**Who and why**
- Makers of vaccine closures face soft, tacky, partly vulcanised rubber with film, then cut it into sheets. By hand this marks and soils the rubber.
- We sell to single customers, so each cell must fit an existing room and line.

**Product**
- An enclosed gantry handling cell that laminates, cuts and stacks.
- An infeed that comes away for cleaning, and a movable operator console.

**Must mate with**
- Rubber: 400 mm wide, 2 mm thick, arriving at 1,020 mm height.
- Film: 400 mm wide, 76.2 mm cores, rolls to 250 mm diameter and 37 kg.
- Supply: 400 V three-phase with neutral, 16 A; 2.4 kW. Air at 6 bar, 7.2 mm coupling.
- The next process takes stacks of 50.

**Performance**
- Sheets 300 x 400 mm, length within 1 mm, at least 4 a minute.
- Pressing force adjustable up to at least 4 N per mm of web width.
- Handling payload 5 kg, for later materials; today's sheet weighs about 0.3 kg.

**Cleanroom**
- No guide, screw or belt of the handling axes above the cut sheet or stack.
- At rest, 300 mm free height over the sheet area, for wiping by hand.

**Site**
- Within 4.5 x 2.0 m, console included, doors shut.
- Under 1,000 kg.

**Safety**
- Openings to ISO 13857; stop functions to PL d, ISO 13849.
- On an emergency stop, whatever presses the film on opens by at least 20 mm, and a raised load stays up.

**Volume and cost**
- 3 a year.
- Works cost aim: €75,000.

**Maker**
- A special-machine builder with machining, sheet metal, welding, assembly and printing, and outside suppliers for castings, mouldings, extrusions, coating, heat treatment, grinding, electronics and automation parts.

# The design

**What the brief asks of the machine**

A sheet every 15 s leaves time for one simple handler. The loads that matter are a 37 kg film roll, about 1.6 kN across the web (4 N/mm x 400), and 5 kg carried off to one side of its guides. At three cells a year, no part can repay a die or mould.

**1. Keep the handling axes below and beside the rubber**

An overhead bridge is the usual gantry, but it puts rails and belts over the sheet. I hang the transfer beam below the deck's level, on the operator's side. A lift rises from its carriage and reaches over the sheet with a flat head. The ram's rear face is 47 mm clear of the sheet's edge.

The price is an overhang. The head weighs about 7 kg; with 5 kg on it, 12 x 9.81 x 0.3 m = 35 N m. The lift's blocks are 100 mm apart on two rails, so each takes about 180 N, or 3.0 kN at the lift's 2,100 N peak. Size 15 blocks bear about 17 kN at rest.

The head's joint is worse off. If the lift drives the head down with its 2,100 N peak, the box pries on its six M8 screws: 2,100 x 267 / 10 / 6 = 9.3 kN each, against about 16 kN of preload.

**2. Let wiping room set the lift, and tray access the transfer**

- The stack alone needs little more than 100 mm of lift. The 300 mm wiping room decides, and the head parks with its mat 373 mm above the deck. Stroke is 375 mm; the mat meets the sheet at 371, leaving 4 mm for teaching.
- An 800 mm transfer brings the tray's edge to 253 mm from the frame's right end, within reach through a full-height door.
- The tray is 105 mm deep for fifty 2 mm sheets. Its front wall is left off, because the head's arm comes down there.

**3. Hold limp rubber all over**

Four 50 mm suction cups at 0.5 bar would hold 390 N, but the rubber would sag between them and take their print. I use a sponge mat with 192 cells of 8 mm: 96 cm² x 0.5 bar = 480 N, against 5 x (9.81 + 3) = 64 N. Each cell breathes through a 1 mm hole, so one uncovered cell leaks little. A 1.7 litre reservoir on the head pulls the 1.1 litre box down at once, without a large ejector.

**4. Press hard, and let go without air**

- Two 50 mm cylinders at 6 bar give 2,356 N. Less 436 N of opening springs, plus 144 N for the upper roller and its blocks, that is 2,064 N, or 5.2 N/mm. Bore 40 would give only 3.0.
- The springs still push 218 N with the nip 25 mm open, which leaves 74 N over the roller's 144 to beat seal friction when air fails.
- Each roller is a 100 x 5 mm stainless tube under 10 mm of silicone. It bends about 0.02 mm at full force. A solid core would weigh about 34 kg and need far stronger springs.
- Cut length needs a servo on the lower roller: at 50:1, one motor turn feeds 7.5 mm.

**5. Cut at a point**

A guillotine must be true over 400 mm, and its whole edge meets the tacky rubber. A free-running 100 mm disc touches a hardened anvil at one point, with 116 N x 20 / 69 = 34 N from its spring. A clamp bar holds the web while the nip is open. The path only steps down, 1,019, 1,017, 1,014 mm, so a leading edge has no step to catch. Web plate and deck are non-stick coated.

**6. Load film from one side**

A shaft held at both ends would need a removable bearing. I cantilever an expanding shaft, so rolls slide on through the rear hatch. With 5 kg of shaft, the 25 mm journal sees 42 x 9.81 x 0.31 = 128 N m, or 83 MPa; with a factor of 2 for the notch, 166 against about 250 for C45 in rotating bending. A rib stiffens the side plate; I estimate 3.5 mrad of tilt at a full roll, to be tested. A weighted dancer sets 25 N of film tension: 1.1 N m of braking near the core, 3.1 at 250 mm, from a 6 N m brake.

**7. What each drive needs and gives**

- Transfer: 29 kg x 4 m/s² = 116 N, or 3.0 N m at the pulley. The 750 W servo and 5:1 gearbox give 12 N m before losses. 1 m/s is 1,875 rpm.
- Transfer ends: a runaway at 1 m/s brings about 16 J, motor rotor included, and the drive adds 800 N x 12 mm = 10 J if its motor is held to 4.1 N m. The shock absorbers take 30 J. Unlimited, 3,000 rpm brings 41 J and threefold torque 17 more, so speed and torque limits have to be proven, or larger absorbers fitted.
- Lift: 17 kg x (9.81 + 3) = 218 N, or 0.35 N m on a 10 mm lead screw before losses, against 1.27. A ball screw runs back, so this servo has a spring-applied brake.
- Nip: about 20 N m estimated, 55 available; the coupling takes 60, so the drive must cut off the motor's threefold peak.
- Knife: 150 N estimated; a 25 mm rodless cylinder gives 280.
- Clamp: two 20 mm cylinders pull 280 N against the film's 25.
- Conveyor: 8 N m estimated, 12 available.

**8. Close it, and keep it short**

The switchgear cabinet hangs on the front, 250 mm deep, instead of adding length. It is sealed and cooled, so no fan blows cabinet dust at the rubber. Window, hatch, bay door and end door have coded holding switches; the housing panel opens into the cell and has a fifth switch. The web enters 7 mm over a plate, with the nip 100 mm behind. The infeed is a trolley on castors, with one close docking pin, one with 3 mm of play each way, and two toggle latches.

**9. Spend money where rubber touches**

A stainless frame would suit a cleanroom, but the cost aim rules it out. Frame and skins are powder-coated steel; stainless, silicone and non-stick faces serve the web. I build the handling axes from bought rails, screw and belt on our own plates instead of buying complete modules.

**Making it**

- Frame, trolley, stand: S235 square tube, sawn, jig-drilled, MAG welded, coated. Weld scatter is taken up by shims and oversize holes; the beam's two pads are faced after welding.
- Skins, trays, covers: laser-cut; folds have an inside radius of one thickness, and pan corners are welded.
- Nip side plates: 20 mm 6061, all bores across the plate milled in one set-up. Dowel holes are reamed with the tie bars bolted on.
- Rollers: welded, covered by a rubber specialist, ground on their journals.
- Blade and anvil: 420 stainless, hardened and ground.
- Guards: sawn 6063 profile around routed 6 mm polycarbonate.
- Vacuum box: both chambers milled from below in one set-up.
- Bought: servos, gearboxes, guides, ball screw, cylinders, brake, gearmotor, switchgear, cooler, gas springs.

**Cables and hoses**

Motor leads leave through grommets in the cabinet's back. One energy chain follows the carriage, a smaller one the lift. Vacuum is made on the head, so only one air hose and one signal lead climb there.

**Assembly and service**

1. Weld and coat; set rivet nuts, feet, floor and air units.
2. Build nip and knife on a bench; lower them in, shim, and add the unwind.
3. Fit transfer, lift, deck and head; level the deck on its eight studs.
4. Fit switchgear, skins, panels and guards.
5. Dock the conveyor and connect the console.

The blade comes off sideways without removing its guard.

**Check against the brief**

- Rubber, supply and air interfaces: met, with the belt at 1,020 mm, guides 401 apart, a 5-pole 16 A plug and a 7.2 mm air plug. Film: width, core and roll size fit, but safe loading of a full roll is missed. It passes the hatch's gas spring by 8 mm and the head by 4 at the transfer's overrun, so loading needs care. Nobody can safely hold 37 kg at the shaft's height of 1.46 m, so before release the cell needs a lifting trolley that carries the roll over the hatch's sill and on to the shaft; its reach has to be worked out, and it adds cost and needs free floor behind the cell. The model doesn't have this trolley yet.
- Load 2.4 kW: nameplates add up to 2.21 kW; losses over 8% would pass the limit with all running at once, so the load over a cycle has to be worked out and tested.
- 4 a minute: met by calculation. Feed 1.6 s, clamp 0.2, cut 1.2, four lift moves 5.3, two transfers 2.1, vacuum and settling 1: 11.4 s, or 5.3 a minute. The head must stay above the blade while the knife crosses, since the blade's hub ends almost at the head's edge.
- Length within 1 mm: to be tested; rubber may slip or stretch.
- 4 N/mm: the cylinders give 5.2, set by a regulator. What the nip's stop bolts take of that is to be tested.
- Payload 5 kg: met, 480 N against 64.
- Stack of 50: 100 mm of rubber in 103.5 of tray; film over 0.07 mm would overfill it, so its thickness has to be asked of the buyer.
- No guide, screw or belt above the cut sheet or stack: met, the nearest, the lift's nut, stays 70 mm beside them; only the head and its arm reach over them. Free height: met, 373 mm.
- Footprint: met, 4.09 m with the blow gun's hose, by 1.78 m.
- Mass: about 800 kg estimated; to be weighed.
- Web opening: met, 7 mm; a slot up to 8 needs 20 mm of distance, and the nip is 100 away. Other openings and PL d: to be worked out and tested; stops and guard switches run in two channels.
- Emergency stop: the nip has 25 mm to open. At 20 mm the springs have 262 - 144 = 118 N left for seal friction and film pull: to be tested. The brake holds the lift, and a two-position valve with a check valve keeps the sheet; holding time to be tested. Hands wipe under the head while this one brake holds it, so the control program tests the brake at each switch-on and every 8 hours, with the guards shut and the head parked. The servo presses down until the closed brake bears 1.3 times the full load: 1.3 x 17 x 9.81 = 217 N, or 0.35 N m on the screw. If the brake slips, the servo sets the head down on the deck, and the cell stays stopped until the brake is mended.
- Infeed comes away: met, though its plug is held by screws. Movable console: met, on castors.
- Cost: not costed, so the €75,000 aim stays open until the parts list is priced. Coated steel, stock profiles, bought axis parts and the absence of tooling serve it.

design.py (build123d, millimetres) builds the pieces and their assembly, and ends with product, the parts list, where each made piece names the folder of its shop programs. Part 1 of 7:

FILE: design.py
"""In-line vacuum laminator: a guarded cell with a docked conveyor and a console stand.

Rubber comes in on the conveyor, takes film in the nip and is cut to length by a round knife.
A vacuum plate on a lift and a transfer axis then carries each sheet to the stack.
"""
import functools
import math
from contextlib import contextmanager

from build123d import *


def pair(half, middle=0):
    return middle - half, middle + half


def row(count, pitch, middle=0):
    return [middle + (k - (count - 1) / 2) * pitch for k in range(count)]


def grid(us, vs):
    return [(u, v) for u in us for v in vs]


def shifted(points, du=0, dv=0):
    return [(u + du, v + dv) for u, v in points]


def polar(radius, angle, centre=(0, 0)):
    return centre[0] + radius * math.cos(math.radians(angle)), centre[1] + radius * math.sin(math.radians(angle))


def bolt_circle(d, centre=(0, 0), count=4, start=45):
    return [polar(d / 2, start + 360 * k / count, centre) for k in range(count)]


# ---------------------------------------------------------------- Sizes

# Threads and fits
PITCH = {3: 0.5, 4: 0.7, 5: 0.8, 6: 1, 8: 1.25, 10: 1.5, 12: 1.75, 16: 2}
CLEAR = {3: 3.4, 4: 4.5, 5: 5.5, 6: 6.6, 8: 9, 10: 11}
COUNTERBORE = {4: 8, 5: 10, 6: 11, 8: 15}
TIGHT, SLIP, LEAD = 0.01, 0.05, 0.5  # press of a bearing seat, play of a pilot, lead-in chamfer
KEY_W, KEY_L, KEY_SUNK = 6, 25, 3.5  # DIN 6885 A
BUTTON_HOLE, BUSH_HOLE = 22.5, 12  # IEC 60947-5-1; the hole of a rubber bush
RIVET_NUT = {4: (6, 8), 5: (7, 9)}  # hole, and length as set
HUB_SCREW_X, HUB_SCREW_SEAT = 14.5, 4  # the M4 screw across the slit of a clamping hub
SKIN_T, PANEL_T, PANE_T, CAP_T, PLATE_T = 2, 1.5, 6, 3, 3

# Cell frame; heights are those of the rails' middles
CELL_L, CELL_W, CELL_H = 1740, 1180, 2090
MID_X, MID_Y = CELL_L / 2, CELL_W / 2
TUBE, SMALL_TUBE, TROLLEY_TUBE, STAND_TUBE = 60, 40, 50, 80
TUBE_WALL = {TUBE: 3, SMALL_TUBE: 2, TROLLEY_TUBE: 2, STAND_TUBE: 3}
HALF = TUBE / 2
LONG_RAIL, CROSS_RAIL = CELL_L - 2 * TUBE, CELL_W - 2 * TUBE
POST_X, POST_Y = (HALF, CELL_L - HALF), (HALF, CELL_W - HALF)
POST_Z, FOOT_PLATE_T, MIDDLE_FOOT_X = 105, 16, 1035
BASE_Z, BED_Z, SILL_Z, END_HEADER_Z, HEADER_Z, TOP_Z = 165, 860, 1175, 1925, 1975, CELL_H - HALF
FLOOR_Z, BED_TOP = BASE_Z + HALF, BED_Z + HALF
BAY_POST_X, WINDOW_POST_X = 410, 430
BED_RAIL_X, FLOOR_RAIL_X, BEARER_Y = (300, 1430), (590, 1150), pair(215, MID_Y)
LONG_SCREWS, END_SCREWS, PANEL_INSET = row(4, 440), pair(350), 8
WALL_Z, WALL_SCREW_Z = (140, 1240), (200, 520, 860, 1200)
WALL_PANE_Z, PANE_SCREW_Z = (1242, 2082), (1290, 1665, 2040)
REAR_PANEL, HOSE_HOLES = (1650, 1060), grid(pair(730), [-440])

# Side housing and cabinet
FRONT_Y, SKIN_INSET, DOOR_GAP, DOOR_RIM = -250, 4, 3, 20
FRONT_TUBE_Y, SKIN_Y = FRONT_Y + SMALL_TUBE / 2, (FRONT_Y + SMALL_TUBE, 0)
HOUSING_W, HOUSING_Z = 430, 835
HOUSING_H = CELL_H - HOUSING_Z
HOUSING_PANEL = tuple(size - 2 * (SMALL_TUBE + DOOR_GAP) for size in (HOUSING_W, HOUSING_H))
CABINET_Z, CABINET_SPLIT_X, DOOR_SIDE_X, PLINTH_END_X = (120, 1210), 1060, 1661, 1690
CABINET_MID_Z, OPENING_H = sum(CABINET_Z) / 2, CABINET_Z[1] - CABINET_Z[0] - 2 * SMALL_TUBE
CABINET_PANEL = (585, OPENING_H - 2 * DOOR_GAP)
CABINET_DOOR, DOOR_DEPTH = (599, CABINET_PANEL[1]), 232
LOCK_EDGE, KEEPER = 30, (50, 18, 4)
SEAL_T, SEAL_GAP, LIP_W, MULLION_W = 5, 3.5, 20, 60  # sponge, free and squeezed, and the bars that carry it
KEEPER_DEPTH, JAMB_X = DOOR_RIM + SEAL_GAP, DOOR_SIDE_X - SKIN_T - SEAL_GAP
TONGUE_DEPTH, OPENING_X, JAMB_LAP_Y = KEEPER_DEPTH + KEEPER[2], (HOUSING_W + SMALL_TUBE, JAMB_X), FRONT_Y + DOOR_DEPTH - 7
PANEL_LEAN, HOOK_BARB, PEG_H = 40, 8, 12  # an unlocked panel tips out that far on to its hooks, and is lifted off from there
STRIP_AT, STRIP_T, STRIP_SCREWS, SWITCH_TAB_DEPTH = (0, HOUSING_PANEL[1] / 2 - 18), 6, grid(pair(125), [0]), 30
DOOR_SPINE_L, DOOR_ARM_L = 940, 166
HOUSING_LOCKS = grid(pair(HOUSING_PANEL[0] / 2 - LOCK_EDGE), [486])
HOUSING_HOOKS, PANEL_HOOKS = grid(pair(163), [HOUSING_LOCKS[0][1]]), grid(pair(256), [375])
PANEL_LOCKS = grid((-190, 238), [CABINET_PANEL[1] / 2 - LOCK_EDGE])
PANEL_SCREW_AT, LOCK_PLATE = (-248, CABINET_PANEL[1] / 2 - 14), (32, 50)
DOOR_LOCKS = grid([-254], pair(400))
PEG_X, PEG_DEPTH = pair(110), 13
HINGE_RISE, HINGE_HOLE, HINGE_ROWS, DOOR_HINGE_Z = 7, 22.5, pair(16), row(3, 445, CABINET_MID_Z)
COOLER, COOLER_AT, COOLER_SCREWS = (280, 550, 125), (-19, -98), grid(pair(115), pair(250))
SWITCH_AT, SWITCH_SCREWS = (391, -125), grid([0], pair(24))  # up and back from the door's middle
STOP_BUTTON_Z, RATING_PLATE_Z = 1128, 1016
TOWER_AT, TOWER_D, TOWER_BASE_H, LAMP_H, TOWER_SCREWS = (255, -125), 70, 80, 57, grid(pair(27), [0])
LID_GLANDS = [(165, -190), (130, -175), (105, -150)]
JUNCTION_AT, JUNCTION, JUNCTION_SCREWS = (530, 115), (70, 100, 38), grid([20], pair(40))
FLOOR_GLANDS, FLOOR_DUCT_AT = list(zip(row(3, 45, 1045), row(3, 45, 815))), (1062, 390)
BACK_GROMMETS = [*grid((600, 700, 800, 900, 1170, 1330), [1090]), *grid(FLOOR_DUCT_AT[:1], row(3, 55, 330))]

# Switchgear
GEAR_PLATE, GEAR_T, GEAR_SCREWS, GEAR_BOSS_H = (540, 820), 6, grid(pair(245), pair(385)), 12
CONTROL_X, POWER_X, GEAR_Z = 755, 1370, 620
CONTROL_RAILS, POWER_RAILS, DUCT_Z, DIN_L, DIN_SCREWS = (250, -60), (-60, -250), 60, 460, pair(215)
DRIVE_X, INVERTER_X, FILTER_X, DRIVE_Z, DRIVE_SCREWS = row(3, 80, -120), 60, 160, 250, grid([0], pair(95))
RAIL_DEVICE = {  # width, height, depth, terminals in a row
    "Circuit breaker": (72, 86, 76, 4), "Control breaker": (72, 86, 76, 4), "Contactor": (45, 86, 100, 4), "Power supply": (60, 124, 125, 4),
    "Controller": (190, 100, 84, 16), "Safety controller": (112, 100, 120, 10), "Terminal strip": (220, 60, 56, 22),
}
PLATE_DEVICE, FRONT_SOCKETS = {"Servo drive": (60, 150), "Inverter": (72, 120), "Mains filter": (50, 80)}, row(3, 50)
FIELD_PORTS = grid(pair(15), row(4, 32))
PLATE_EARTH_AT, DOOR_EARTH_AT, PANEL_EARTH_AT, FRAME_EARTH_AT, TROLLEY_EARTH_AT = (175, -350), (240, 200), (220, -420), (1062, 520), (-230, 870)
HOUSING_PANEL_EARTH_AT, HOUSING_EARTH_AT, STUD_FLANGE_T, LUG_T = (60, -480), (-120, 980), 1.5, 1
IO_PLATE, IO_PLATE_Z, IO_PLATE_SCREWS = (170, 440), 1520, grid([-60], pair(190))
BOARD, BOARD_T, BOARD_AT, BOARD_SCREWS, SPACER_H = (80, 60), 1.6, (20, -130), grid(pair(35), pair(25)), 10
BOARD_SOCKETS = [(-27, 12), (27, 12), (-27, -14)]  # supply, brake, pulses
IO_AT, IO_SCREWS = (20, 70), grid([0], pair(85))
AIR_PLATE, AIR_PLATE_AT = (640, 300, 5), (25, 480, BED_Z - HALF - 150)
SERVICE_AT, SERVICE_SCREWS = (-215, 70), grid(pair(45), [38])
VALVES_AT, VALVES_SCREWS, VALVE_X, THROTTLE_Y = (30, 60), grid(pair(105), [0]), row(6, 28), pair(8)

# Guards: width and height over the profiles
PROFILE, PROFILE_VOID, SLOT_W, SLOT_DEPTH, PANE_LAP, CORE_D, GUARD_GAP = 40, (5, 8, 17), 6.4, 10, 8, 5, 5
WINDOW = (CELL_L - TUBE - WINDOW_POST_X - HALF - 2 * GUARD_GAP, TOP_Z - SILL_Z - TUBE - 2 * GUARD_GAP)
HATCH = (LONG_RAIL - 2 * GUARD_GAP, HEADER_Z - SILL_Z - TUBE - 2 * GUARD_GAP)
BAY_DOOR = (BAY_POST_X - HALF - TUBE - 2 * GUARD_GAP, BED_Z - BASE_Z - TUBE - 2 * GUARD_GAP)
END_DOOR, END_DOOR_AT = (1060, 1966), (CELL_L + 35, 585, 1093)
HANDLE_L, HANDLE_RISE, WINDOW_HANDLES, BAY_HANDLE, END_HANDLE = 200, 40, pair(380), 142, 370
WINDOW_SWITCH_Z, HATCH_SWITCH_Z, BAY_SWITCH_Z, END_SWITCH_Z, SWITCH_HOLES, SWITCH_ROWS = 1448, 1768, 400, 1800, 28, (10, 26)
WINDOW_Z, HATCH_Z, BAY_Z = (SILL_Z + TOP_Z) / 2, (SILL_Z + HEADER_Z) / 2, (BASE_Z + BED_Z) / 2
BAY_HINGES, HATCH_HINGES = pair(200), pair(480)
BAY_PANE_SCREWS, PANE_SCREW_Y = row(3, 265), 13
WINDOW_PIVOT_Z, WINDOW_PIVOT_SCREWS = WINDOW_Z + WINDOW[1] / 2 - 55, grid([30], (-40, -80))
WINDOW_PIN_D, WINDOW_BUSH = 10, (12, 12)
PIVOT_T, PIVOT_WASHER_T, PIVOT_SHOULDER = 8, 2, (10, 16)
PIVOT_PLAY = 3  # the end door stands on its lower washer; the upper plate has this room each way on its screw's shoulder
STAY_ARM, STAY_ANCHOR, STAY_T, STAY_SHOULDER, STAY_SLOT = 300, (-65, 355), 5, (10, 6), 10.3  # from the end door's pivot
STRUT_FOOT, STRUT_HEAD, STRUT_LUG_T, STUD_RISE = (1100, 1300), (1115, 1700), 15, 13  # y and z of a gas spring's ends
WINDOW_STRUT_FOOT, WINDOW_STRUT_HEAD, GUARD_SWING = (95, 1340), (65, 1740), 80

# Nip module; x and z from the line where the rollers meet
NIP_X, WEB_Z, INNER_W, SIDE_T = 100, 1020, 580, 20
INNER, OUTER = INNER_W / 2, INNER_W / 2 + SIDE_T
SIDE_Y = pair(INNER + SIDE_T / 2)
ROLLER_D, ROLLER_L, ROLLER_CORE_D, ROLLER_WALL, JOURNAL_RIM = 120, 540, 100, 5, 5
LOWER_ROLLER, NIP_OPENING = (0, -ROLLER_D / 2), 25
NIP_BEARING, UNWIND_BEARING, IDLER_BEARING, BLADE_BEARING, DRUM_BEARING = (30, 62, 20), (25, 52, 15), (12, 32, 10), (8, 19, 6), (20, 42, 12)
THROAT_W, THROAT_Z, BLOCK_Z, MAST_X = 80, (5, 150), (-40, 62), (70, 150)
BEARING_LIP, BLOCK_FLOAT = 3, 0.5  # the lip that locates the driven end's bearing; end play of each sliding block
NIP_SPRING, NIP_SPRINGS, PLATE_POCKET, BLOCK_POCKET = dict(wire=1.7, outer=14, active_coils=21, free_length=97), grid(pair(25), [0]), 22, 10
NIP_SPRING_L = ROLLER_D / 2 + BLOCK_Z[0] - THROAT_Z[0] + PLATE_POCKET + BLOCK_POCKET
BRIDGE, BRIDGE_SCREWS, NIP_CYLINDER_SCREWS = (124, 66, 15), grid(pair(53), [0]), grid(pair(23.25), pair(23.25))  # ISO 21287, bore 50
TIE_BAR, TIE_BARS, TIE_DOWELS = 25, [(-78, -15.5), (78, -15.5), (150, -100)], [(-7.5, -7.5), (7.5, 7.5)]
WEB_PLATE_X, INFEED_PLATE_X, WEB_PLATE_W, WEB_PLATE_SCREWS = (-37, 136), (-40, 154), INNER_W - 20, grid([0], pair(258))
WEB_LIP_L, WEB_LIP_ANGLE, WEB_REST_X = 12, 15, 204
NIP_LUG, NIP_LUG_X, NIP_LUG_HOLE, NIP_SHIM_T = (36, 10, 40), (-74, 200), 22, 3
GEARBOX_SCREWS, GEARBOX_PILOT, GEARBOX_FLANGE, SHAFT_D = bolt_circle(100), 80, (116, 10), 20
NIP_GEARBOX_L, TRANSFER_GEARBOX_L, LANTERN_L, BEARING_CAP_SCREWS = 115, 90, 72, bolt_circle(76)
NIP_HUBS, LIFT_HUBS, SUN_HUB, PULLEY_HUB = (9, 49), (7, 33), 11, -23  # where the clamping screws lie
NIP_COUPLING, NIP_COUPLING_Z, ROLLER_TAIL_L = (56, 58), 8, 29
SMALL_SERVO, LARGE_SERVO, SERVO_FLANGE_T = (60, 50, 70, 14), (80, 70, 90, 19), 8  # square, pilot, bolt circle, shaft
NIP_SERVO_L, LIFT_SERVO_L, TRANSFER_SERVO_L = 100, 136, 112
UNWIND_AT, UNWIND_HOUSING, UNWIND_SCREWS, UNWIND_SPACER_L, BRAKE_L = (125, 440), (96, 90), bolt_circle(80), 45, 55
MAST_RIB, MAST_RIB_AT, MAST_RIB_SCREWS = (12, 80, 460), (69, 230), grid([0], row(5, 105))
CORE_BORE = 76.2  # 3 inch film core
AIR_SHAFT_D, BLADDER_Z, CORE_STOP = 74, (-500, -125), (100, 15)
IDLER_D, IDLER_BORE, IDLER_L, AXLE_D, SLEEVE_D, IDLERS = 40, 30, 520, 12, 16, [(135, 260), (95, 100)]
AXLE_FIT = AXLE_D - TIGHT  # g6 in the bearings
DANCER_AT, DANCER_ARM, DANCER_SWING, ARM_W, ARM_T, BUSH_D, BUSH_FLANGE = (95, 155), 80, 30, 25, 10, 14, 1.9
DANCER_INNER = INNER - 2 - ARM_T
DANCER_WEIGHT_D, DANCER_WEIGHT_ARM = 25, 130
DANCER_STOPS = [polar(ARM_W / 2 + 3, turn + side, polar(40, turn, DANCER_AT)) for turn, side in ((0, -90), (DANCER_SWING, 90))]
ANGLE_SENSOR_SCREWS, ANGLE_HUB_L = grid([0], pair(22)), 24

# Knife; x from the same line, z from the anvil's top
KNIFE_X, KNIFE_STROKE, KNIFE_Z, BLADE_D, BLADE_T, BLADE_OVERLAP = 250, 600, 75, 100, 2, 2
CUT_DROP, ANVIL_RAMP = 3, (1.5, 20)  # the anvil's top under that line, 2 under the web plate's; depth and angle of its lead-in
BLADE_Z, BLADE_BORE, BLADE_BEVEL, BLADE_LAND = BLADE_D / 2 - BLADE_OVERLAP, 24, 5, 0.05
KNIFE_BEAM, KNIFE_BEAM_SCREWS = (20, 800, 60), grid(SIDE_Y, pair(15))
RODLESS_H, RODLESS_SCREWS, SLIDER_H, SLIDER_SCREWS, HOLDER_T = 40, grid(pair(390), pair(14)), 55, grid(pair(25), pair(11)), 20
RODLESS_FRONT, RODLESS_REAR, RODLESS_SLOT = RODLESS_SCREWS[:2], RODLESS_SCREWS[2:], (9, 5.8)  # the rear slots take 2 each way of the cylinder's length
HOLDER_FACE, BLADE_BEARINGS_Z, BLADE_SPACER_L, BLADE_POST = -5, (-20, -8), 3, 16  # along the spindle, from the blade's flat face
BLADE_GUARD_T, BLADE_GUARD_SCREWS = 8, [polar(62, turn) for turn in pair(20, 90)]
ANVIL_BEAM_X, ANVIL_BEAM_L, ANVIL_BEAM_Z, ANVIL_BEAM_SCREWS = (-61, -1), 730, (-35, -10), grid([-47], SIDE_Y)
ANVIL, ANVIL_SCREWS = (30, 636, 10), grid([-18], row(6, 120))
CLAMP_RODS, CLAMP_STROKE, CLAMP_BAR, CLAMP_Z, CLAMP_SCREWS = grid([-19], pair(345)), 10, (25, 720, 20), 10.5, [(-11, -11), (11, 11)]
SHEET = (300, 400, 2)

# Transfer axis; from the middle of the parked carriage, on the beam's rail face
PARK_X, BEAM_Y, BEAM_Z, TRANSFER_STROKE = 455, 225, 740, 800
LIMIT_TRIP, BUFFER_GAP, BUFFER_STROKE = 6, 4, 12  # past either end: the flag reaches a limit switch's middle, the belt clamp a shock absorber
OVERRUN = BUFFER_GAP + BUFFER_STROKE
BEAM_X, BEAM_T, BEAM_H, BEAM_WALL, BEAM_LAND = (-205, 1025), 40, 160, 5, 18
BEAM_SCREW_Z, PAD_T, RAIL_Z = pair(30), 12, pair(60)
BEAM_END_SCREWS = grid([-10], RAIL_Z)
GUIDE_20 = dict(rail=(20, 17.5), screw=5, seat=9, tapped=6, block=(77.5, 44, 30), holes=grid(pair(18), pair(16)))
GUIDE_15 = dict(rail=(15, 15), screw=4, seat=9.7, tapped=5, block=(61.4, 34, 28), holes=grid(pair(13), pair(13)))
TRANSFER_RAIL_L, TRANSFER_RAIL_SCREWS, BLOCK_X = 1000, row(17, 60), pair(40)
DATUM_SUNK, TRANSFER_DATUMS = 12.5, grid(row(3, 450, TRANSFER_STROKE / 2), [RAIL_Z[0] - GUIDE_20["rail"][0] / 2 - 2])  # dowels that the master rail is set against
PULLEY_TEETH, BELT_PITCH, BELT_W, BELT_T, BELT_Y, PULLEY_D = 32, 5, 20, 2.5, 15, 49.8
IDLER_PULLEY_X, DRIVE_PULLEY_X, DRIVE_BLOCK_T, TAKE_UP = -170, 1090, 20, 6
BELT_CLAMP_L, BELT_CLAMP_SCREWS = 80, grid(row(4, 17), [2])
BUFFER_D, BUFFER_L, BUFFER_BLOCK, BUFFER_BLOCK_X, BUFFER_BLOCK_SCREWS = 14, 66, (30, 25, 42), 30, grid(pair(8), pair(14))
STOP_X = pair((TRANSFER_STROKE + BELT_CLAMP_L) / 2 + OVERRUN, TRANSFER_STROKE / 2)
FLAG, LIMIT_RISE, LIMIT_GAP, LIMIT_SCREWS = (60, 6, 16), 13, 2, grid(pair(11), [-10])
LIMIT_X = pair((TRANSFER_STROKE + FLAG[0]) / 2 + LIMIT_TRIP, TRANSFER_STROKE / 2)
LIMIT_REACH, FLAG_Z, FLAG_SCREWS = GUIDE_20["block"][2] - FLAG[1] - LIMIT_GAP, BEAM_H / 2 + LIMIT_RISE, grid(pair(15), [0])

# Lift; from the carriage plate's front face, level with the beam's middle
LIFT_STROKE, LIFT_OVERRUN, SCREW_LEAD, SCREW_Y = 375, 4, 10, 45
CARRIAGE_W, CARRIAGE_T, CARRIAGE_Z, CARRIAGE_SEAT, RAM_SEAT = 160, 20, (-90, 490), 14.6, 10.6
LIFT_RAIL_X, LIFT_RAIL_Z, LIFT_RAIL_L, LIFT_RAIL_SCREWS = pair(48), 200, 560, row(10, 60)
LIFT_DATUMS = grid([LIFT_RAIL_X[0] - GUIDE_15["rail"][0] / 2 - 2], row(3, 210, LIFT_RAIL_Z))
LIFT_BLOCKS_Z, LIFT_BLOCK_PITCH, PACKER = 395, 100, (35, 20, 160)
PACKER_SCREWS = [(x, z + block) for block in row(2, LIFT_BLOCK_PITCH) for x, z in GUIDE_15["holes"]]
FIXED_SUPPORT_Z, FIXED_SUPPORT_T, FLOATING_SUPPORT_T, SUPPORT_SCREW_X = -30, 25, 20, pair(23)  # BK12 and BF12
RING_T, NUT_D, NUT_L, NUT_FLANGE_T, NUT_SCREWS = 10, 28, 57, 10, bolt_circle(38)
NUT_TOP = FIXED_SUPPORT_Z + FIXED_SUPPORT_T + RING_T + NUT_L + LIFT_STROKE
FLOATING_SUPPORT_Z = NUT_TOP + LIFT_OVERRUN + RING_T
FIXED_SUPPORT_ROWS, FLOATING_SUPPORT_ROWS = pair(6.5, FIXED_SUPPORT_T / 2), [FLOATING_SUPPORT_T / 2]
NUT_BLOCK_SCREWS, MOTOR_PLATE_T, MOTOR_PLATE_SCREWS = grid(pair(18), [-31]), 12, grid(pair(40), [CARRIAGE_T / 2 - SCREW_Y])
RAM_Y, RAM_T, RAM_W, RAM_FOOT, GUSSET_Z = CARRIAGE_T + GUIDE_15["block"][2] + PACKER[1], 20, 138, 310, 505
CABLE_CLAMP, CABLE_LANES, CABLE_CLAMP_SCREWS, RAM_CLAMP_AT = (50, 12, 16), pair(6), grid(pair(18), [0]), (93, 610)

# Energy chains: width and height outside and inside, and the screws of an end bracket
TRANSFER_CHAIN = dict(outside=(36, 36), inside=(25, 25), screw=5, holes=grid([38], pair(8)))
LIFT_CHAIN = dict(outside=(16, 26), inside=(10, 16), screw=4, holes=grid((30, 42), [0]))
CHAIN_END_L, CHAIN_TONGUE_T, CHAIN_R, CHAIN_ANCHOR_X = 50, 2.5, 75, TRANSFER_STROKE + 15
TROUGH, TROUGH_X, TROUGH_STRAP, TROUGH_STRAP_X, TROUGH_SCREW_Z = (50, 30), (-55, 875), (40, 4), (145, 745), (-45, -25)
TROUGH_Y, CHAIN_TOP = TROUGH[0] / 2 - BEAM_T, CARRIAGE_Z[0] - MOTOR_PLATE_T
TROUGH_Z, LIFT_ANCHOR_Z = CHAIN_TOP - TRANSFER_CHAIN["outside"][1] - 2 * CHAIN_R, CARRIAGE_Z[0] + 10

# Vacuum head; from the middle of its suction face
HEAD_X, HEAD_Z = NIP_X + KNIFE_X + SHEET[0] / 2, 1395
FACE, GASKET_T, BOX_T, CHAMBER_DEPTH = (260, 390, 5), 1, 20, 14
GASKET_FITTED = 0.85 * GASKET_T
BOX_Z, BOX_FRONT = FACE[2] + GASKET_FITTED, BEAM_Y + GUIDE_20["block"][2] + RAM_Y - MID_Y
MAT_T, MAT_CELL_D, MAT_SQUEEZE = 8, 8, 1
DECK_Z = WEB_Z - CUT_DROP - 3
PICK = DECK_Z + SHEET[2] + MAT_T - HEAD_Z  # the lift as the mat meets the sheet, 4 before its lower stop
CHAMBER_W, CHAMBERS, METERING_HOLES = 224, [(-177, -6), (6, 177)], grid(row(12, 18), row(16, 22))
FACE_SCREWS = grid(pair(121), row(5, 93)) + grid([0], pair(186))
HEAD_SCREW_X, HEAD_DOWEL_X = row(6, 40), pair(80)
HEAD_SLOT_L = 8  # the left dowel locates the box; the right one only squares it, in a slot
RESERVOIR_D, RESERVOIR_WALL, RESERVOIR_Y, RESERVOIR_X, RESERVOIR_RISE = 70, 1.5, (-248, 240), -95, 53
SADDLE, SADDLE_Y, SADDLE_SCREWS, SADDLE_PORT_Z, PORT_D = (30, 50), pair(120), grid([0], pair(17)), 10, 12
EJECTOR_AT, VACUUM_VALVE_AT, EJECTOR_SCREWS, ELBOW_AT = (-25, -234), (-20, 0), grid(pair(26), [0]), (-20, -70)
HEAD_CABLE_HOLES = shifted(grid(CABLE_LANES, [0]), PARK_X + RAM_CLAMP_AT[0] - HEAD_X, BOX_FRONT + RAM_T + CABLE_CLAMP[2] / 2)
DECK_X, DECK_W, DECK_FOOT, DECK_STUDS, DECK_RISE = (356, 1500), 410, 30, grid(pair(70, -410) + pair(70, 410), pair(217)), 16
DECK_MID_X, DECK_H, SHEET_X = sum(BED_RAIL_X) / 2, DECK_Z - BED_TOP - DECK_RISE, HEAD_X + 5
STACK_TRAY, STACK_PIN_D, STACK_PINS = (364, 460, 105), 8, [(-166, -150), (166, 60)]  # fifty sheets; the pins take it one way round only
STACK_AT = (SHEET_X + TRANSFER_STROKE - DECK_MID_X, (STACK_TRAY[1] - DECK_W) / 2)
STACK_SWITCH_AT = (STACK_AT[0], DECK_H - LIMIT_GAP - LIMIT_REACH)

# Conveyor trolley
TROLLEY_X, TROLLEY_HALF_W, TROLLEY_RAIL_Z = (-785, -120), 360, (182, 747)
LEG_Z, LEG_PLATE_T, LEG_TOP, END_LEG_TOP = 140, 12, 900, 805
END_LEG_Y = pair(MID_Y - TROLLEY_TUBE / 2, MID_Y)
SIDE_WALL_X, SIDE_WALL_Z, SIDE_WALL_T = (-950, -100), (840, 1032), 4
YOKE_X, YOKE_T, YOKE_SCREW_Z, YOKE_HALF_W = row(3, 280, -612), 12, (860, 1015), TROLLEY_HALF_W + TROLLEY_TUBE / 2
DRUM_X, DRUM_D, DRUM_WALL, DRUM_SHAFT_D, TAIL_X = NIP_X - 250, 60, 3, 18, -920
DRUM_CROWN, DRUM_TAPER_L = 0.25, 125  # each end of the drum falls by that much a side, over that length
DRUM_END_D, DRUM_END_WALL = DRUM_D - 2 * DRUM_CROWN, DRUM_WALL - DRUM_CROWN
CONVEYOR_W, CONVEYOR_T, BED_T, SIDE_BAR_T, SIDE_BAR_H = 500, 2, 3, 15, 70
BAR_TOP, DRUM_Z, TAIL_Z = (WEB_Z - CONVEYOR_T - drop for drop in (BED_T, DRUM_D / 2, IDLER_D / 2))
BAR_INNER = DANCER_INNER  # the tail roller has the dancer's axle and sleeves
BAR_Y, YOKE_WEB = pair(BAR_INNER + SIDE_BAR_T / 2), (BAR_TOP - SIDE_BAR_H - 38, BAR_TOP - SIDE_BAR_H)
SLIDER_BED_X, SLIDER_BED_SCREW_X, JACK_X = (-895, -185), row(3, 290, -530), TAIL_X + 30
STOP_BLOCK, STOP_BLOCK_SCREWS, JACK_RISE = (50, 25, 20), (28, 42), 9
ROLLER_GAP_W, BELLY_X, BELLY_SCREW_Y, TAIL_COVER_SCREW_X = IDLER_L + 6, (-948, -110), pair(264), -940
DRUM_COVER_X, DRUM_COVER_SCREW_X = (SLIDER_BED_X[1], -136), SLIDER_BED_X[1] + 8
SIDE_GUIDE_X, SIDE_GUIDE_SCREW_X, SIDE_GUIDE_T, GUIDE_PACKER_T = (-880, -250), pair(210, -550), 4, CONVEYOR_T + 0.5
GEARMOTOR_T, GEARMOTOR_SEAT, GEARMOTOR_CIRCLE, GEARMOTOR_SLOPE, GEARMOTOR_BOLTS = 90, 80, 72, 50, (45, 225, 315)
PHOTOCELL_ARM_AT, PHOTOCELL_ARM_W, PHOTOCELL_SCREWS = (-215, -272), 20, grid(pair(11), [0])
PHOTOCELL_AT = (24, 92, 40)  # from the middle of the arm's foot
DOCK_Z, LATCH_PLATE, LATCH_SCREWS, CATCH_X, CATCH_SCREWS = 668, (60, 8, 250), grid(pair(12), pair(16)), 22, grid([0], pair(20))
DOCK_HOLES = {-1: 17, 1: 22}  # the front pin locates; the rear one has 3 each way for the two weldments
SOCKET_X, SOCKET_Z, SOCKET_SCREWS, PLUG_SCREWS = -298, 1005, grid([0], (-60, -150)), grid([0], pair(20))
CASTOR_D, CASTOR_TRAIL = 50, 22

# Console stand; x and y from the post's middle
STAND_AT, STAND_BASE_X, STAND_BASE_W, STAND_BASE_Z = (-1632, 1140), (-353, 82), 500, (110, 122)
STAND_CASTORS, STAND_TOP, CLIP_Z = grid((-328, 57), pair(225)), 1242, row(3, 436, 678)
TILT_AT, TILT, TILT_RISE, TILT_LUG_T, TILT_WASHER_T = (5, 1275), 53, 30, 12, 1
CONSOLE, CONSOLE_BACK_T, CONSOLE_SCREWS, CLEAT = (275, 320, 110), 6, grid(pair(100), pair(151)), (240, 15, 10)
CONSOLE_GLANDS, CONSOLE_STOP_Z, TOUCH_CUTOUT, TOUCH_STUDS = [(8, -90), (84, 0)], -60, (190, 254), grid(pair(104), pair(100))
CONSOLE_TERMINALS, CONSOLE_TERMINAL_SCREWS = (44, 70, 36), grid([0], pair(42))
SHELF_L, SHELF_W, SHELF_Z, TRAY, TRAY_T, TRAY_SENSOR_Z = 410, 520, 930, (370, 500, 125), 1, 1000
SHELF_GUSSET, STAND_SCREW_AT, END_SHEET_SCREW_AT = (40, 100), (-12, 1130), (92 - MID_Y, 240)


# ---------------------------------------------------------------- Features
# A span is (from, to), or one size about zero. Places across an axis are (y, z), (x, z) or (x, y).

CUT, CENTRE = Mode.SUBTRACT, [(0, 0)]
PIECES, THREADS, NUT_SEATS, _threads, _seats = {}, {}, {}, [], []


def ends(span):
    return pair(span / 2) if isinstance(span, (int, float)) else span


def spot(axis, level, u=0, v=0):
    return {"x": (level, u, v), "y": (u, level, v), "z": (u, v, level)}[axis]


def outline(points, r=0):
    """A closed sketch; a third number at a corner, or else r, is its radius."""
    with BuildSketch() as sketch:
        with BuildLine():
            Polyline(*[p[:2] for p in points], close=True)
        make_face()
        for u, v, radius in [(*p, r)[:3] for p in points]:
            if radius:
                fillet(sketch.vertices().sort_by_distance((u, v, 0))[0], radius)
    return sketch.sketch


def pad(sketch, axis, span, mode=Mode.ADD):
    low, high = sorted(ends(span))
    plane = {"x": Plane.YZ.offset(low), "y": Plane.XZ.offset(-low), "z": Plane.XY.offset(low)}[axis]
    extrude(plane * sketch, high - low, dir=spot(axis, 1), mode=mode)


def block(x, y, z, mode=Mode.ADD, r=0, axis="z", at=CENTRE):
    """Boxes whose edges along the axis are rounded by r."""
    spans = {"x": ends(x), "y": ends(y), "z": ends(z)}
    span = spans.pop(axis)
    (u0, u1), (v0, v1) = spans.values()
    with BuildSketch() as sketch:
        with Locations(*shifted(at, (u0 + u1) / 2, (v0 + v1) / 2)):
            Rectangle(abs(u1 - u0), abs(v1 - v0))
        if r:
            fillet(sketch.vertices(), r)
    pad(sketch.sketch, axis, span, mode)


def boss(d, axis, span, at=CENTRE, mode=Mode.ADD):
    with BuildSketch() as sketch:
        with Locations(*at):
            Circle(d / 2)
    pad(sketch.sketch, axis, span, mode)


def holes(d, axis, span, at=CENTRE):
    boss(d, axis, span, at, CUT)


def sleeve(d, bore, axis, span):
    boss(d, axis, span)
    holes(bore, axis, span)


def slot(length, width, axis, span, at=CENTRE, turn=0, mode=CUT):
    with BuildSketch() as sketch:
        with Locations(*at):
            SlotOverall(length, width, rotation=turn)
    pad(sketch.sketch, axis, span, mode)


def hexagon(flats, span, mode=Mode.ADD):
    with BuildSketch() as sketch:
        RegularPolygon(flats / 2, 6, major_radius=False)
    pad(sketch.sketch, "z", span, mode)


def thread(d, axis, span, at=CENTRE, male=False, pitch=None):
    """Tapped holes from their mouths inward, or studs; plain, at the major diameter."""
    boss(d, axis, span, at, Mode.ADD if male else CUT)
    start, end = ends(span)
    _threads.extend({"male": male, "d": d, "pitch": pitch or PITCH[d], "from": spot(axis, start, *p), "to": spot(axis, end, *p)} for p in at)


def counterbores(size, axis, top, seat, bottom, at):
    holes(CLEAR[size], axis, (top, bottom), at)
    holes(COUNTERBORE[size], axis, (top, seat), at)


def turned(profile, mode=Mode.ADD):
    """Revolves (diameter, z) points about Z."""
    revolve(Plane.XZ * outline([(d / 2, *rest) for d, *rest in profile]), Axis.Z, mode=mode)


def lead_in(builder, d, axis, level):
    """Chamfers the mouths of the bores of that diameter in the face at that level."""
    rims = builder.edges().filter_by(GeomType.CIRCLE).filter_by(lambda e: abs(e.radius - d / 2) < 1e-4)
    chamfer(rims.filter_by_position(Axis((0, 0, 0), spot(axis, 1)), level - 0.01, level + 0.01), LEAD)


def keyseat(shaft_d, z):
    slot(KEY_L, KEY_W, "y", (shaft_d / 2 - KEY_SUNK, shaft_d), [(0, z)], turn=90)


def keyed_bore(d, span):
    holes(d, "z", span)
    block(KEY_W, (0, d / 2 + 2.8), span, CUT)


def slit_hub(z, span):
    """The slit of a clamping hub, and the seat and thread of its screw."""
    block((0, 30), 1, span, CUT)
    counterbores(4, "y", 30, HUB_SCREW_SEAT, 0, [(HUB_SCREW_X, z)])
    thread(4, "y", (0, -22), [(HUB_SCREW_X, z)])


def square_tube(size, axis, span):
    wall = TUBE_WALL[size]
    with BuildSketch() as section:
        RectangleRounded(size, size, 2 * wall)
        RectangleRounded(size - 2 * wall, size - 2 * wall, wall, mode=CUT)
    pad(section.sketch, axis, span)


def wall(side, size=TUBE):
    """Axis and span through one wall of a tube, from outside."""
    sign = 1 if side[0] == "+" else -1
    return side[1], (sign * size / 2, sign * (size / 2 - TUBE_WALL[size]))


def nut_holes(d, side, at, size=TUBE):
    """Holes for rivet nuts in one wall of a tube."""
    axis, span = wall(side, size)
    holes(RIVET_NUT[d][0], axis, span, at)
    _seats.append((d, side, [spot(axis, span[0], *p) for p in at]))


def folded(path, t, axis, span):
    """Sheet folded square along a path, the metal on its left; the inside radius is one thickness."""
    ways = [(Vector(b) - Vector(a)).normalized() for a, b in zip(path, path[1:])]
    near, far = [], []
    for point, before, after in zip(path, [ways[0], *ways], [*ways, ways[-1]]):
        turn = round(before.cross(after).Z)
        step = (before + after if turn else after) * t
        near.append((*point, {1: 2 * t, 0: 0, -1: t}[turn]))
        far.append((point[0] - step.Y, point[1] + step.X, {1: t, 0: 0, -1: 2 * t}[turn]))
    pad(outline(near + far[::-1]), axis, span)


def pan(width, height, t, rim, right=None, top=True):
    """A panel, its face on z = 0 and its rims folded to -z; they meet edge to edge at the corners, which are welded and dressed."""
    x, y, notch, seam = width / 2, height / 2, 2.5 * t, t + 0.2
    folded([(x, -(right or rim)), (x, 0), (-x, 0), (-x, -rim)], t, "y", (notch - y, y - notch * top))
    folded([(y, -rim)] * top + [(y, 0), (-y, 0), (-y, -rim)], t, "x", width - 2 * notch)
    for side, depth in ((-1, rim), (1, right or rim)):
        block((side * x, side * (x - t)), (seam - y, y - seam * top), (-depth, -notch))
    for side in (-1, 1)[:1 + top]:
        block(width - 2 * seam, (side * y, side * (y - t)), (-rim, -notch))


def listed(entry):
    """Enters a make_ function in the parts list under its own name, with the threads that it draws."""
    def enter(make):
        folder = make.__name__.removeprefix("make_")
        name = folder.replace("_", " ").capitalize()
        PIECES[name] = dict(entry) if "bought" in entry else {"folder": folder, **entry}

        @functools.cache
        @functools.wraps(make)
        def build():
            _threads.clear()
            _seats.clear()
            part = make()
            THREADS[name], NUT_SEATS[name] = list(_threads), list(_seats)
            if _threads:
                PIECES[name]["threads"] = THREADS[name]
            return part
        build.piece = name
        return build
    return enter


def made(material, finish):
    return listed({"material": material, "finish": finish})


def bought(name, finish=None, grams=None, material=None, **words):
    entry = {"bought": name, "finish": finish, "grams": grams, "material": material, **words}
    return listed({key: value for key, value in entry.items() if value})


S235, DC01, C45, GALVANISED = "mild steel S235", "steel DC01", "steel C45", "galvanised steel DX51D"
SS303, SS304, SS316, SS420 = (f"stainless steel {grade}" for grade in (303, 304, 316, 420))
AL6061, AL6063 = "aluminium 6061-T6", "aluminium 6063-T6"
WHITE, ALUMINIUM, STAINLESS, STEEL, ZINC = "#e2e2e0 paint", "aluminium", "stainless steel", "steel", "zinc steel"
BLACK, GREY, DARK, RUBBER = "black plastic", "#a9abad plastic", "#3c4044 plastic", "black rubber"
RED, YELLOW, BLUE, NON_STICK = "#c8201a plastic", "#e0b020 plastic", "#1f86c8 plastic", "#9a9c9e paint"


# ---------------------------------------------------------------- Cell frame

def post():
    square_tube(TUBE, "z", (POST_Z, CELL_H - CAP_T))


def left_post(side, switch_z):
    """Carries the end wall, a docking catch and a guard switch; side is -1 in front and 1 behind."""
    post()
    nut_holes(5, "-x", grid([0], WALL_SCREW_Z + PANE_SCREW_Z))
    holes(DOCK_HOLES[side], *wall("-x"), [(side * (TUBE - TROLLEY_TUBE) / 2, DOCK_Z)])
    nut_holes(5, "+y" if side > 0 else "-y", shifted(CATCH_SCREWS, CATCH_X - HALF, DOCK_Z))
    nut_holes(4, "+x", grid([side * (HALF - PROFILE - SWITCH_ROWS[0])], pair(SWITCH_HOLES, switch_z)))


@made(S235, WHITE)
def make_front_left_post():
    with BuildPart() as p:
        left_post(-1, BAY_SWITCH_Z)
    return p.part


@made(S235, WHITE)
def make_rear_left_post():
    with BuildPart() as p:
        left_post(1, HATCH_SWITCH_Z)
    return p.part


@made(S235, WHITE)
def make_front_right_post():
    with BuildPart() as p:
        post()
        nut_holes(5, "-y", [(DOOR_SIDE_X + HINGE_RISE + HINGE_HOLE - POST_X[1], z + v) for z, v in grid(DOOR_HINGE_Z, HINGE_ROWS)])
        nut_holes(4, "-x", grid([PROFILE + SWITCH_ROWS[0] - HALF], pair(SWITCH_HOLES, WINDOW_SWITCH_Z)))
        nut_holes(5, "-x", shifted(WINDOW_PIVOT_SCREWS, PROFILE / 2 - HALF, WINDOW_PIVOT_Z))
        thread(22, *wall("+x"), [(0, STOP_BUTTON_Z)], pitch=1)
        holes(BUSH_HOLE, *wall("-x"), [(0, STOP_BUTTON_Z)])  # the stop button's cable
    return p.part


@made(S235, WHITE)
def make_rear_right_post():
    with BuildPart() as p:
        post()
        nut_holes(4, "-y", grid([END_DOOR_AT[0] - PROFILE / 2 - SWITCH_ROWS[1] - POST_X[1]], pair(SWITCH_HOLES, END_SWITCH_Z)))
    return p.part


@made(S235, WHITE)
def make_long_rail():
    with BuildPart() as p:
        square_tube(TUBE, "x", LONG_RAIL)
    return p.part


@made(S235, WHITE)
def make_panel_rail():
    with BuildPart() as p:
        square_tube(TUBE, "x", LONG_RAIL)
        nut_holes(5, "+z", grid(LONG_SCREWS, [0]))
    return p.part


@made(S235, WHITE)
def make_rear_header():
    with BuildPart() as p:
        square_tube(TUBE, "x", LONG_RAIL)
        nut_holes(5, "+y", [(x + u, HINGE_HOLE - GUARD_GAP / 2 - HALF) for x, u in grid(HATCH_HINGES, HINGE_ROWS)])
    return p.part


@made(S235, WHITE)
def make_cross_rail():
    with BuildPart() as p:
        square_tube(TUBE, "y", CROSS_RAIL)
    return p.part


@made(S235, WHITE)
def make_end_rail():
    with BuildPart() as p:
        square_tube(TUBE, "y", CROSS_RAIL)
        nut_holes(5, "+z", grid([0], END_SCREWS))
    return p.part


@made(S235, WHITE)
def make_window_sill():
    with BuildPart() as p:
        square_tube(TUBE, "x", WINDOW[0] + 2 * GUARD_GAP)
    return p.part


@made(S235, WHITE)
def make_window_post():
    with BuildPart() as p:
        square_tube(TUBE, "z", (BED_TOP, TOP_Z - HALF))
        nut_holes(5, "-x", [(0, IO_PLATE_Z + v) for _, v in IO_PLATE_SCREWS])
        nut_holes(5, "+x", shifted(WINDOW_PIVOT_SCREWS, PROFILE / 2 - HALF, WINDOW_PIVOT_Z))
    return p.part


@made(S235, WHITE)
def make_bay_post():
    with BuildPart() as p:
        square_tube(TUBE, "z", BED_Z - BASE_Z - TUBE)
        nut_holes(5, "-y", [(HINGE_HOLE - GUARD_GAP / 2 - HALF, z + v) for z, v in grid(BAY_HINGES, HINGE_ROWS)])
    return p.part


@made(S235, WHITE)
def make_foot_stub():
    with BuildPart() as p:
        square_tube(TUBE, "z", (0, BASE_Z - HALF - POST_Z))
    return p.part


@made(S235, WHITE)
def make_beam_hanger():
    with BuildPart() as p:
        square_tube(TUBE, "z", (-BEAM_H / 2, BED_Z - HALF - BEAM_Z))
    return p.part


@made(S235, WHITE)
def make_beam_pad():
    with BuildPart() as p:
        block(40, (-PAD_T, 0), BEAM_H - 20)
        thread(8, "y", (0, -PAD_T), grid([0], BEAM_SCREW_Z))
    return p.part


@made(S235, WHITE)
def make_deck_bearer():
    with BuildPart() as p:
        square_tube(SMALL_TUBE, "x", BED_RAIL_X[1] - BED_RAIL_X[0] - TUBE)
        nut_holes(5, "+z", [(x, y + MID_Y - BEARER_Y[1]) for x, y in DECK_STUDS if y > 0], SMALL_TUBE)
    return p.part


def tube_cap(size, t):
    block(size, size, (0, t), r=2 * TUBE_WALL[size])


@made(S235, WHITE)
def make_foot_plate():
    with BuildPart() as p:
        tube_cap(TUBE, FOOT_PLATE_T)
        thread(16, "z", (FOOT_PLATE_T, 0))
    return p.part


@made(S235, WHITE)
def make_post_cap():
    with BuildPart() as p:
        tube_cap(TUBE, CAP_T)
    return p.part


@made(S235, WHITE)
def make_nip_lug():
    with BuildPart() as p:
        block(NIP_LUG[0], (0, NIP_LUG[1]), (0, NIP_LUG[2]))
        holes(14, "y", (0, NIP_LUG[1]), [(0, NIP_LUG_HOLE)])  # 2 each way for the weldment
    return p.part


@made(SS304, STAINLESS)
def make_nip_shim():
    """Drops over the screw between lug and side plate; its thickness is picked at assembly, 3 as a rule."""
    with BuildPart() as p:
        block(NIP_LUG[0], NIP_SHIM_T, (-14, 26), r=2, axis="y")
        slot(40, 10.1, "y", NIP_SHIM_T, [(0, -14.95)], turn=90)
    return p.part


@made(S235, WHITE)
def make_air_plate():
    with BuildPart() as p:
        block(*AIR_PLATE[:2], (-AIR_PLATE[2], 0), r=3)
        thread(5, "z", (0, -AIR_PLATE[2]), shifted(SERVICE_SCREWS, *SERVICE_AT) + shifted(VALVES_SCREWS, *VALVES_AT))
    return p.part


@made(S235, WHITE)
def make_pivot_plate():
    with BuildPart() as p:
        root = CELL_L - END_DOOR_AT[0]
        pad(outline([(root, -68), (40, -36, 8), (40, 18, 12), (root, 18, 5)]), "z", (-PIVOT_T, 0))
        holes(10.2, "z", (0, -PIVOT_T))
    return p.part


@made(S235, WHITE)
def make_stay_boss():
    with BuildPart() as p:
        height = BASE_Z - HALF - END_DOOR_AT[2] + END_DOOR[1] / 2
        boss(25, "z", (0, height))
        thread(8, "z", (height, 0))
    return p.part


def strut_lug(reach):
    with BuildPart() as p:
        block((-STRUT_LUG_T, 0), (-14, reach), 30, r=4, axis="x")
        thread(6, "x", (0, -STRUT_LUG_T))
    return p.part


@made(S235, WHITE)
def make_window_tab():
    return strut_lug(WINDOW_STRUT_FOOT[0] - PROFILE - 4)


@made(S235, WHITE)
def make_strut_lug():
    return strut_lug(CELL_W - STRUT_FOOT[0] - PROFILE - 4)


@made(S235, WHITE)
def make_gun_peg():
    with BuildPart() as p:
        turned([(0, 0), (12, 0), (12, 58), (7, 58), (7, 70), (12, 70), (12, 73), (10, 74), (0, 74)])
    return p.part


LEVELLING_FOOT = "levelling foot M16 x 110, pad 80"


@bought(LEVELLING_FOOT, BLACK, 90, "PA6-GF30")
def make_foot_pad():
    with BuildPart() as p:
        turned([(0, 0), (80, 0), (80, 12, 3), (34, 22), (0, 22)])
    return p.part


@bought(LEVELLING_FOOT, ZINC, 170, C45)
def make_foot_stem():
    with BuildPart() as p:
        hexagon(17, (22, 32))
        thread(16, "z", (32, 128), male=True)
    return p.part


@made(DC01, WHITE)
def make_roof():
    with BuildPart() as p:
        block(CELL_L - 2 * PANEL_INSET, CELL_W - 2 * PANEL_INSET, (0, PANEL_T), r=3)
        holes(6.6, "z", (0, PANEL_T), grid(LONG_SCREWS, pair(MID_Y - HALF)) + grid(pair(MID_X - HALF), END_SCREWS))
        junction = (JUNCTION_AT[0] - MID_X, JUNCTION_AT[1] - MID_Y)
        holes(CLEAR[5], "z", (0, PANEL_T), shifted(JUNCTION_SCREWS, *junction))
        holes(20, "z", (0, PANEL_T), [junction])
    return p.part


@made(DC01, "#77777c paint")
def make_floor_panel():
    with BuildPart() as p:
        block(CELL_L - 2 * PANEL_INSET, CROSS_RAIL - 10, (0, PANEL_T), r=3)
        holes(6.6, "z", (0, PANEL_T), grid(pair(MID_X - HALF), END_SCREWS))
        holes(25.3, "z", (0, PANEL_T), shifted(FLOOR_GLANDS, -MID_X, -MID_Y))
        holes(CLEAR[5], "z", (0, PANEL_T), shifted(grid([0], DIN_SCREWS), FLOOR_DUCT_AT[0] - MID_X, FLOOR_DUCT_AT[1] - MID_Y))
    return p.part


@made(DC01, WHITE)
def make_rear_panel():
    with BuildPart() as p:
        block(*REAR_PANEL, (0, PANEL_T), r=3)
        holes(6.6, "z", (0, PANEL_T), grid(LONG_SCREWS, pair((SILL_Z - BASE_Z) / 2)))
        holes(16.2, "z", (0, PANEL_T), HOSE_HOLES)  # glands that grip the air inlet and blow gun hoses
    return p.part


@made(DC01, WHITE)
def make_end_wall():
    with BuildPart() as p:
        through = (-PANEL_T, 0)
        block(through, CELL_W - 2 * PANEL_INSET, WALL_Z, r=3, axis="x")
        block(through, INNER_W, pair(6, WEB_Z), CUT, r=4, axis="x")  # the web's way in: 7 clear over the infeed plate, ISO 13857
        holes(6.6, "x", through, grid(pair(MID_Y - HALF), WALL_SCREW_Z))
        for side, d in DOCK_HOLES.items():
            holes(d + 1, "x", through, [(side * (MID_Y - TROLLEY_TUBE / 2), DOCK_Z)])
    return p.part


@made("PC", "clear")
def make_end_wall_pane():
    with BuildPart() as p:
        block((-PANE_T, 0), CELL_W - 2 * PANEL_INSET, WALL_PANE_Z, r=5, axis="x")
        holes(6.6, "x", (-PANE_T, 0), grid(pair(MID_Y - HALF), PANE_SCREW_Z))
    return p.part

@bought("grey stacking bin 600 x 180 x 320", "#626264 plastic", 1650, "PP")
def make_scrap_bin():
    with BuildPart() as p:
        block(168, 588, (0, 320), r=14)
        block(180, 600, (298, 320), r=18)
        block(162, 582, (3, 320), CUT, r=11)
        slot(110, 28, "y", 600, [(0, 270)])
    return p.part


# ---------------------------------------------------------------- Side housing and cabinet

def mitred_tube(length):
    """Along x, its long side toward -z."""
    square_tube(SMALL_TUBE, "x", length)
    half = SMALL_TUBE / 2
    for side in (-1, 1):
        tip = side * length / 2
        pad(outline([(tip + side, -half - 1), (tip + side, half + 1), (tip - side * (SMALL_TUBE + 1), half + 1)]), "y", SMALL_TUBE, CUT)


@made(S235, WHITE)
def make_housing_stile():
    with BuildPart() as p:
        mitred_tube(HOUSING_H)
    return p.part


@made(S235, WHITE)
def make_housing_rail():
    with BuildPart() as p:
        mitred_tube(HOUSING_W)
    return p.part


@made(DC01, WHITE)
def make_housing_side():
    with BuildPart() as p:
        block(SKIN_T, SKIN_Y, HOUSING_H - 2 * (SKIN_INSET + SKIN_T))
    return p.part


@made(DC01, WHITE)
def make_housing_bottom():
    with BuildPart() as p:
        block((SKIN_INSET, HOUSING_W - SKIN_INSET), SKIN_Y, (0, SKIN_T))
    return p.part


@made(DC01, WHITE)
def make_housing_top():
    with BuildPart() as p:
        through = (-SKIN_T, 0)
        block((SKIN_INSET, HOUSING_W - SKIN_INSET), SKIN_Y, through)
        holes(16.2, "z", through, LID_GLANDS)
        holes(BUSH_HOLE, "z", through, [TOWER_AT])
        holes(CLEAR[5], "z", through, shifted(TOWER_SCREWS, *TOWER_AT))
    return p.part


def lift_off_panel(size, locks, rim):
    pan(*size, SKIN_T, rim)
    holes(BUTTON_HOLE, "z", (0, -SKIN_T), locks)
    holes(5.8, "y", (-size[1] / 2, SKIN_T - size[1] / 2), grid(PEG_X, [-PEG_DEPTH]))


@made(DC01, WHITE)
def make_housing_panel():
    with BuildPart() as p:
        lift_off_panel(HOUSING_PANEL, HOUSING_LOCKS, KEEPER_DEPTH)
        holes(CLEAR[5], "z", (0, -SKIN_T), shifted(STRIP_SCREWS, *STRIP_AT))
    return p.part


@made(DC01, WHITE)
def make_cabinet_panel():
    with BuildPart() as p:
        lift_off_panel(CABINET_PANEL, PANEL_LOCKS, DOOR_RIM)
        holes(CLEAR[5], "z", (0, -SKIN_T), [PANEL_SCREW_AT])
    return p.part


@made(DC01, WHITE)
def make_panel_hook():
    """Reaches over a stop tab; its barb catches the unlocked panel as it tips out, with its rims standing proud to be gripped."""
    with BuildPart() as p:
        tab, barb = KEEPER[0] / 2, -TONGUE_DEPTH - PANEL_LEAN
        pad(outline([(tab + 2, -SKIN_T), (tab + 24, -SKIN_T), (tab + 14, barb - 10, 3), (tab - HOOK_BARB, barb - 10, 3), (tab - HOOK_BARB, barb), (tab + 2, barb, 1.5)]), "x", PLATE_T)
    return p.part


@made(AL6061, ALUMINIUM)
def make_target_strip():
    """Carries the guard switch's target behind the housing's panel."""
    with BuildPart() as p:
        block(2 * STRIP_SCREWS[1][0] + 20, 25, (0, STRIP_T))
        thread(5, "z", (0, STRIP_T), STRIP_SCREWS)
        thread(4, "z", (STRIP_T, 0), grid(pair(SWITCH_HOLES), [0]))
    return p.part


@made(S235, WHITE)
def make_switch_tab():
    with BuildPart() as p:
        block(74, (-14, HOUSING_PANEL[1] / 2 + DOOR_GAP - STRIP_AT[1]), (-STRIP_T, 0))
        thread(4, "z", (0, -STRIP_T), grid(pair(SWITCH_HOLES), [0]))
    return p.part


@made(DC01, WHITE)
def make_cabinet_door():
    with BuildPart() as p:
        face, side = (0, -SKIN_T), (CABINET_DOOR[0] / 2, CABINET_DOOR[0] / 2 - SKIN_T)
        pan(*CABINET_DOOR, SKIN_T, DOOR_RIM, right=DOOR_DEPTH)
        holes(BUTTON_HOLE, "z", face, DOOR_LOCKS)
        holes(CLEAR[6], "z", face, shifted(COOLER_SCREWS, *COOLER_AT))
        block(190, 130, face, CUT, r=8, at=shifted(grid([0], pair(150)), *COOLER_AT))  # the cooler's inner air circuit
        holes(BUTTON_HOLE, "x", side, [SWITCH_AT])
        holes(CLEAR[4], "x", side, shifted([(v, u) for u, v in SWITCH_SCREWS], *SWITCH_AT))
        holes(7, "x", side, [(z + v - CABINET_MID_Z, FRONT_Y + SKIN_T + HINGE_RISE + HINGE_HOLE) for z, v in grid(DOOR_HINGE_Z, HINGE_ROWS)])
    return p.part


@made(S235, WHITE)
def make_door_spine():
    """A closed section in the door's corner takes the 23 N m of twist that the cooler gives: the lock edge sags 0.5."""
    with BuildPart() as p:
        square_tube(SMALL_TUBE, "z", DOOR_SPINE_L)
    return p.part


@made(S235, WHITE)
def make_door_arm():
    """Leads from the spine back to the upper or the lower hinge."""
    with BuildPart() as p:
        square_tube(SMALL_TUBE, "y", (0, DOOR_ARM_L))
    return p.part


@made(S235, WHITE)
def make_cabinet_stile():
    with BuildPart() as p:
        square_tube(SMALL_TUBE, "z", (0, OPENING_H + SMALL_TUBE - CAP_T))
    return p.part


@made(S235, WHITE)
def make_cabinet_top_rail():
    with BuildPart() as p:
        square_tube(SMALL_TUBE, "x", (0, CELL_L - HOUSING_W - CAP_T))
    return p.part


@made(S235, WHITE)
def make_cabinet_bottom_rail():
    with BuildPart() as p:
        square_tube(SMALL_TUBE, "x", (0, PLINTH_END_X - HOUSING_W - SMALL_TUBE - CAP_T))
    return p.part


@made(S235, WHITE)
def make_rail_cap():
    with BuildPart() as p:
        tube_cap(SMALL_TUBE, CAP_T)
    return p.part


@made(S235, WHITE)
def make_cabinet_mullion():
    with BuildPart() as p:
        block(MULLION_W, (0, KEEPER[2]), OPENING_H - 2 * LIP_W)
    return p.part


@made(S235, WHITE)
def make_seal_stile():
    with BuildPart() as p:
        block((0, MULLION_W / 2), (0, KEEPER[2]), OPENING_H - 2 * LIP_W)
    return p.part


@made(S235, WHITE)
def make_seal_rail():
    with BuildPart() as p:
        block(OPENING_X, (0, KEEPER[2]), LIP_W)
    return p.part


@made("foam", RUBBER)
def make_front_seal():
    """Self-adhesive closed-cell EPDM sponge; the rims of panel and door squeeze it by 30%."""
    with BuildPart() as p:
        through, half, right = (-SEAL_T, 0), MULLION_W / 2, JAMB_X + SEAL_GAP
        block((OPENING_X[0], right), through, OPENING_H)
        for span in ((OPENING_X[0] + half, CABINET_SPLIT_X - half), (CABINET_SPLIT_X + half, right)):
            block(span, through, OPENING_H - 2 * LIP_W, CUT)
    return p.part


@made("foam", RUBBER)
def make_jamb_seal():
    """Carries the front seal on round the door's side."""
    with BuildPart() as p:
        front = FRONT_Y + KEEPER_DEPTH
        block((0, SEAL_T), (front, FRONT_Y + DOOR_DEPTH), CABINET_DOOR[1] - 3 * SKIN_T)
        block((0, SEAL_T), (front, JAMB_LAP_Y), OPENING_H - 2 * LIP_W, CUT)
    return p.part


@made(DC01, WHITE)
def make_cabinet_side():
    with BuildPart() as p:
        block((0, SKIN_T), SKIN_Y, (CABINET_Z[0] + SKIN_INSET, CABINET_Z[1] - SKIN_INSET - SKIN_T))
    return p.part
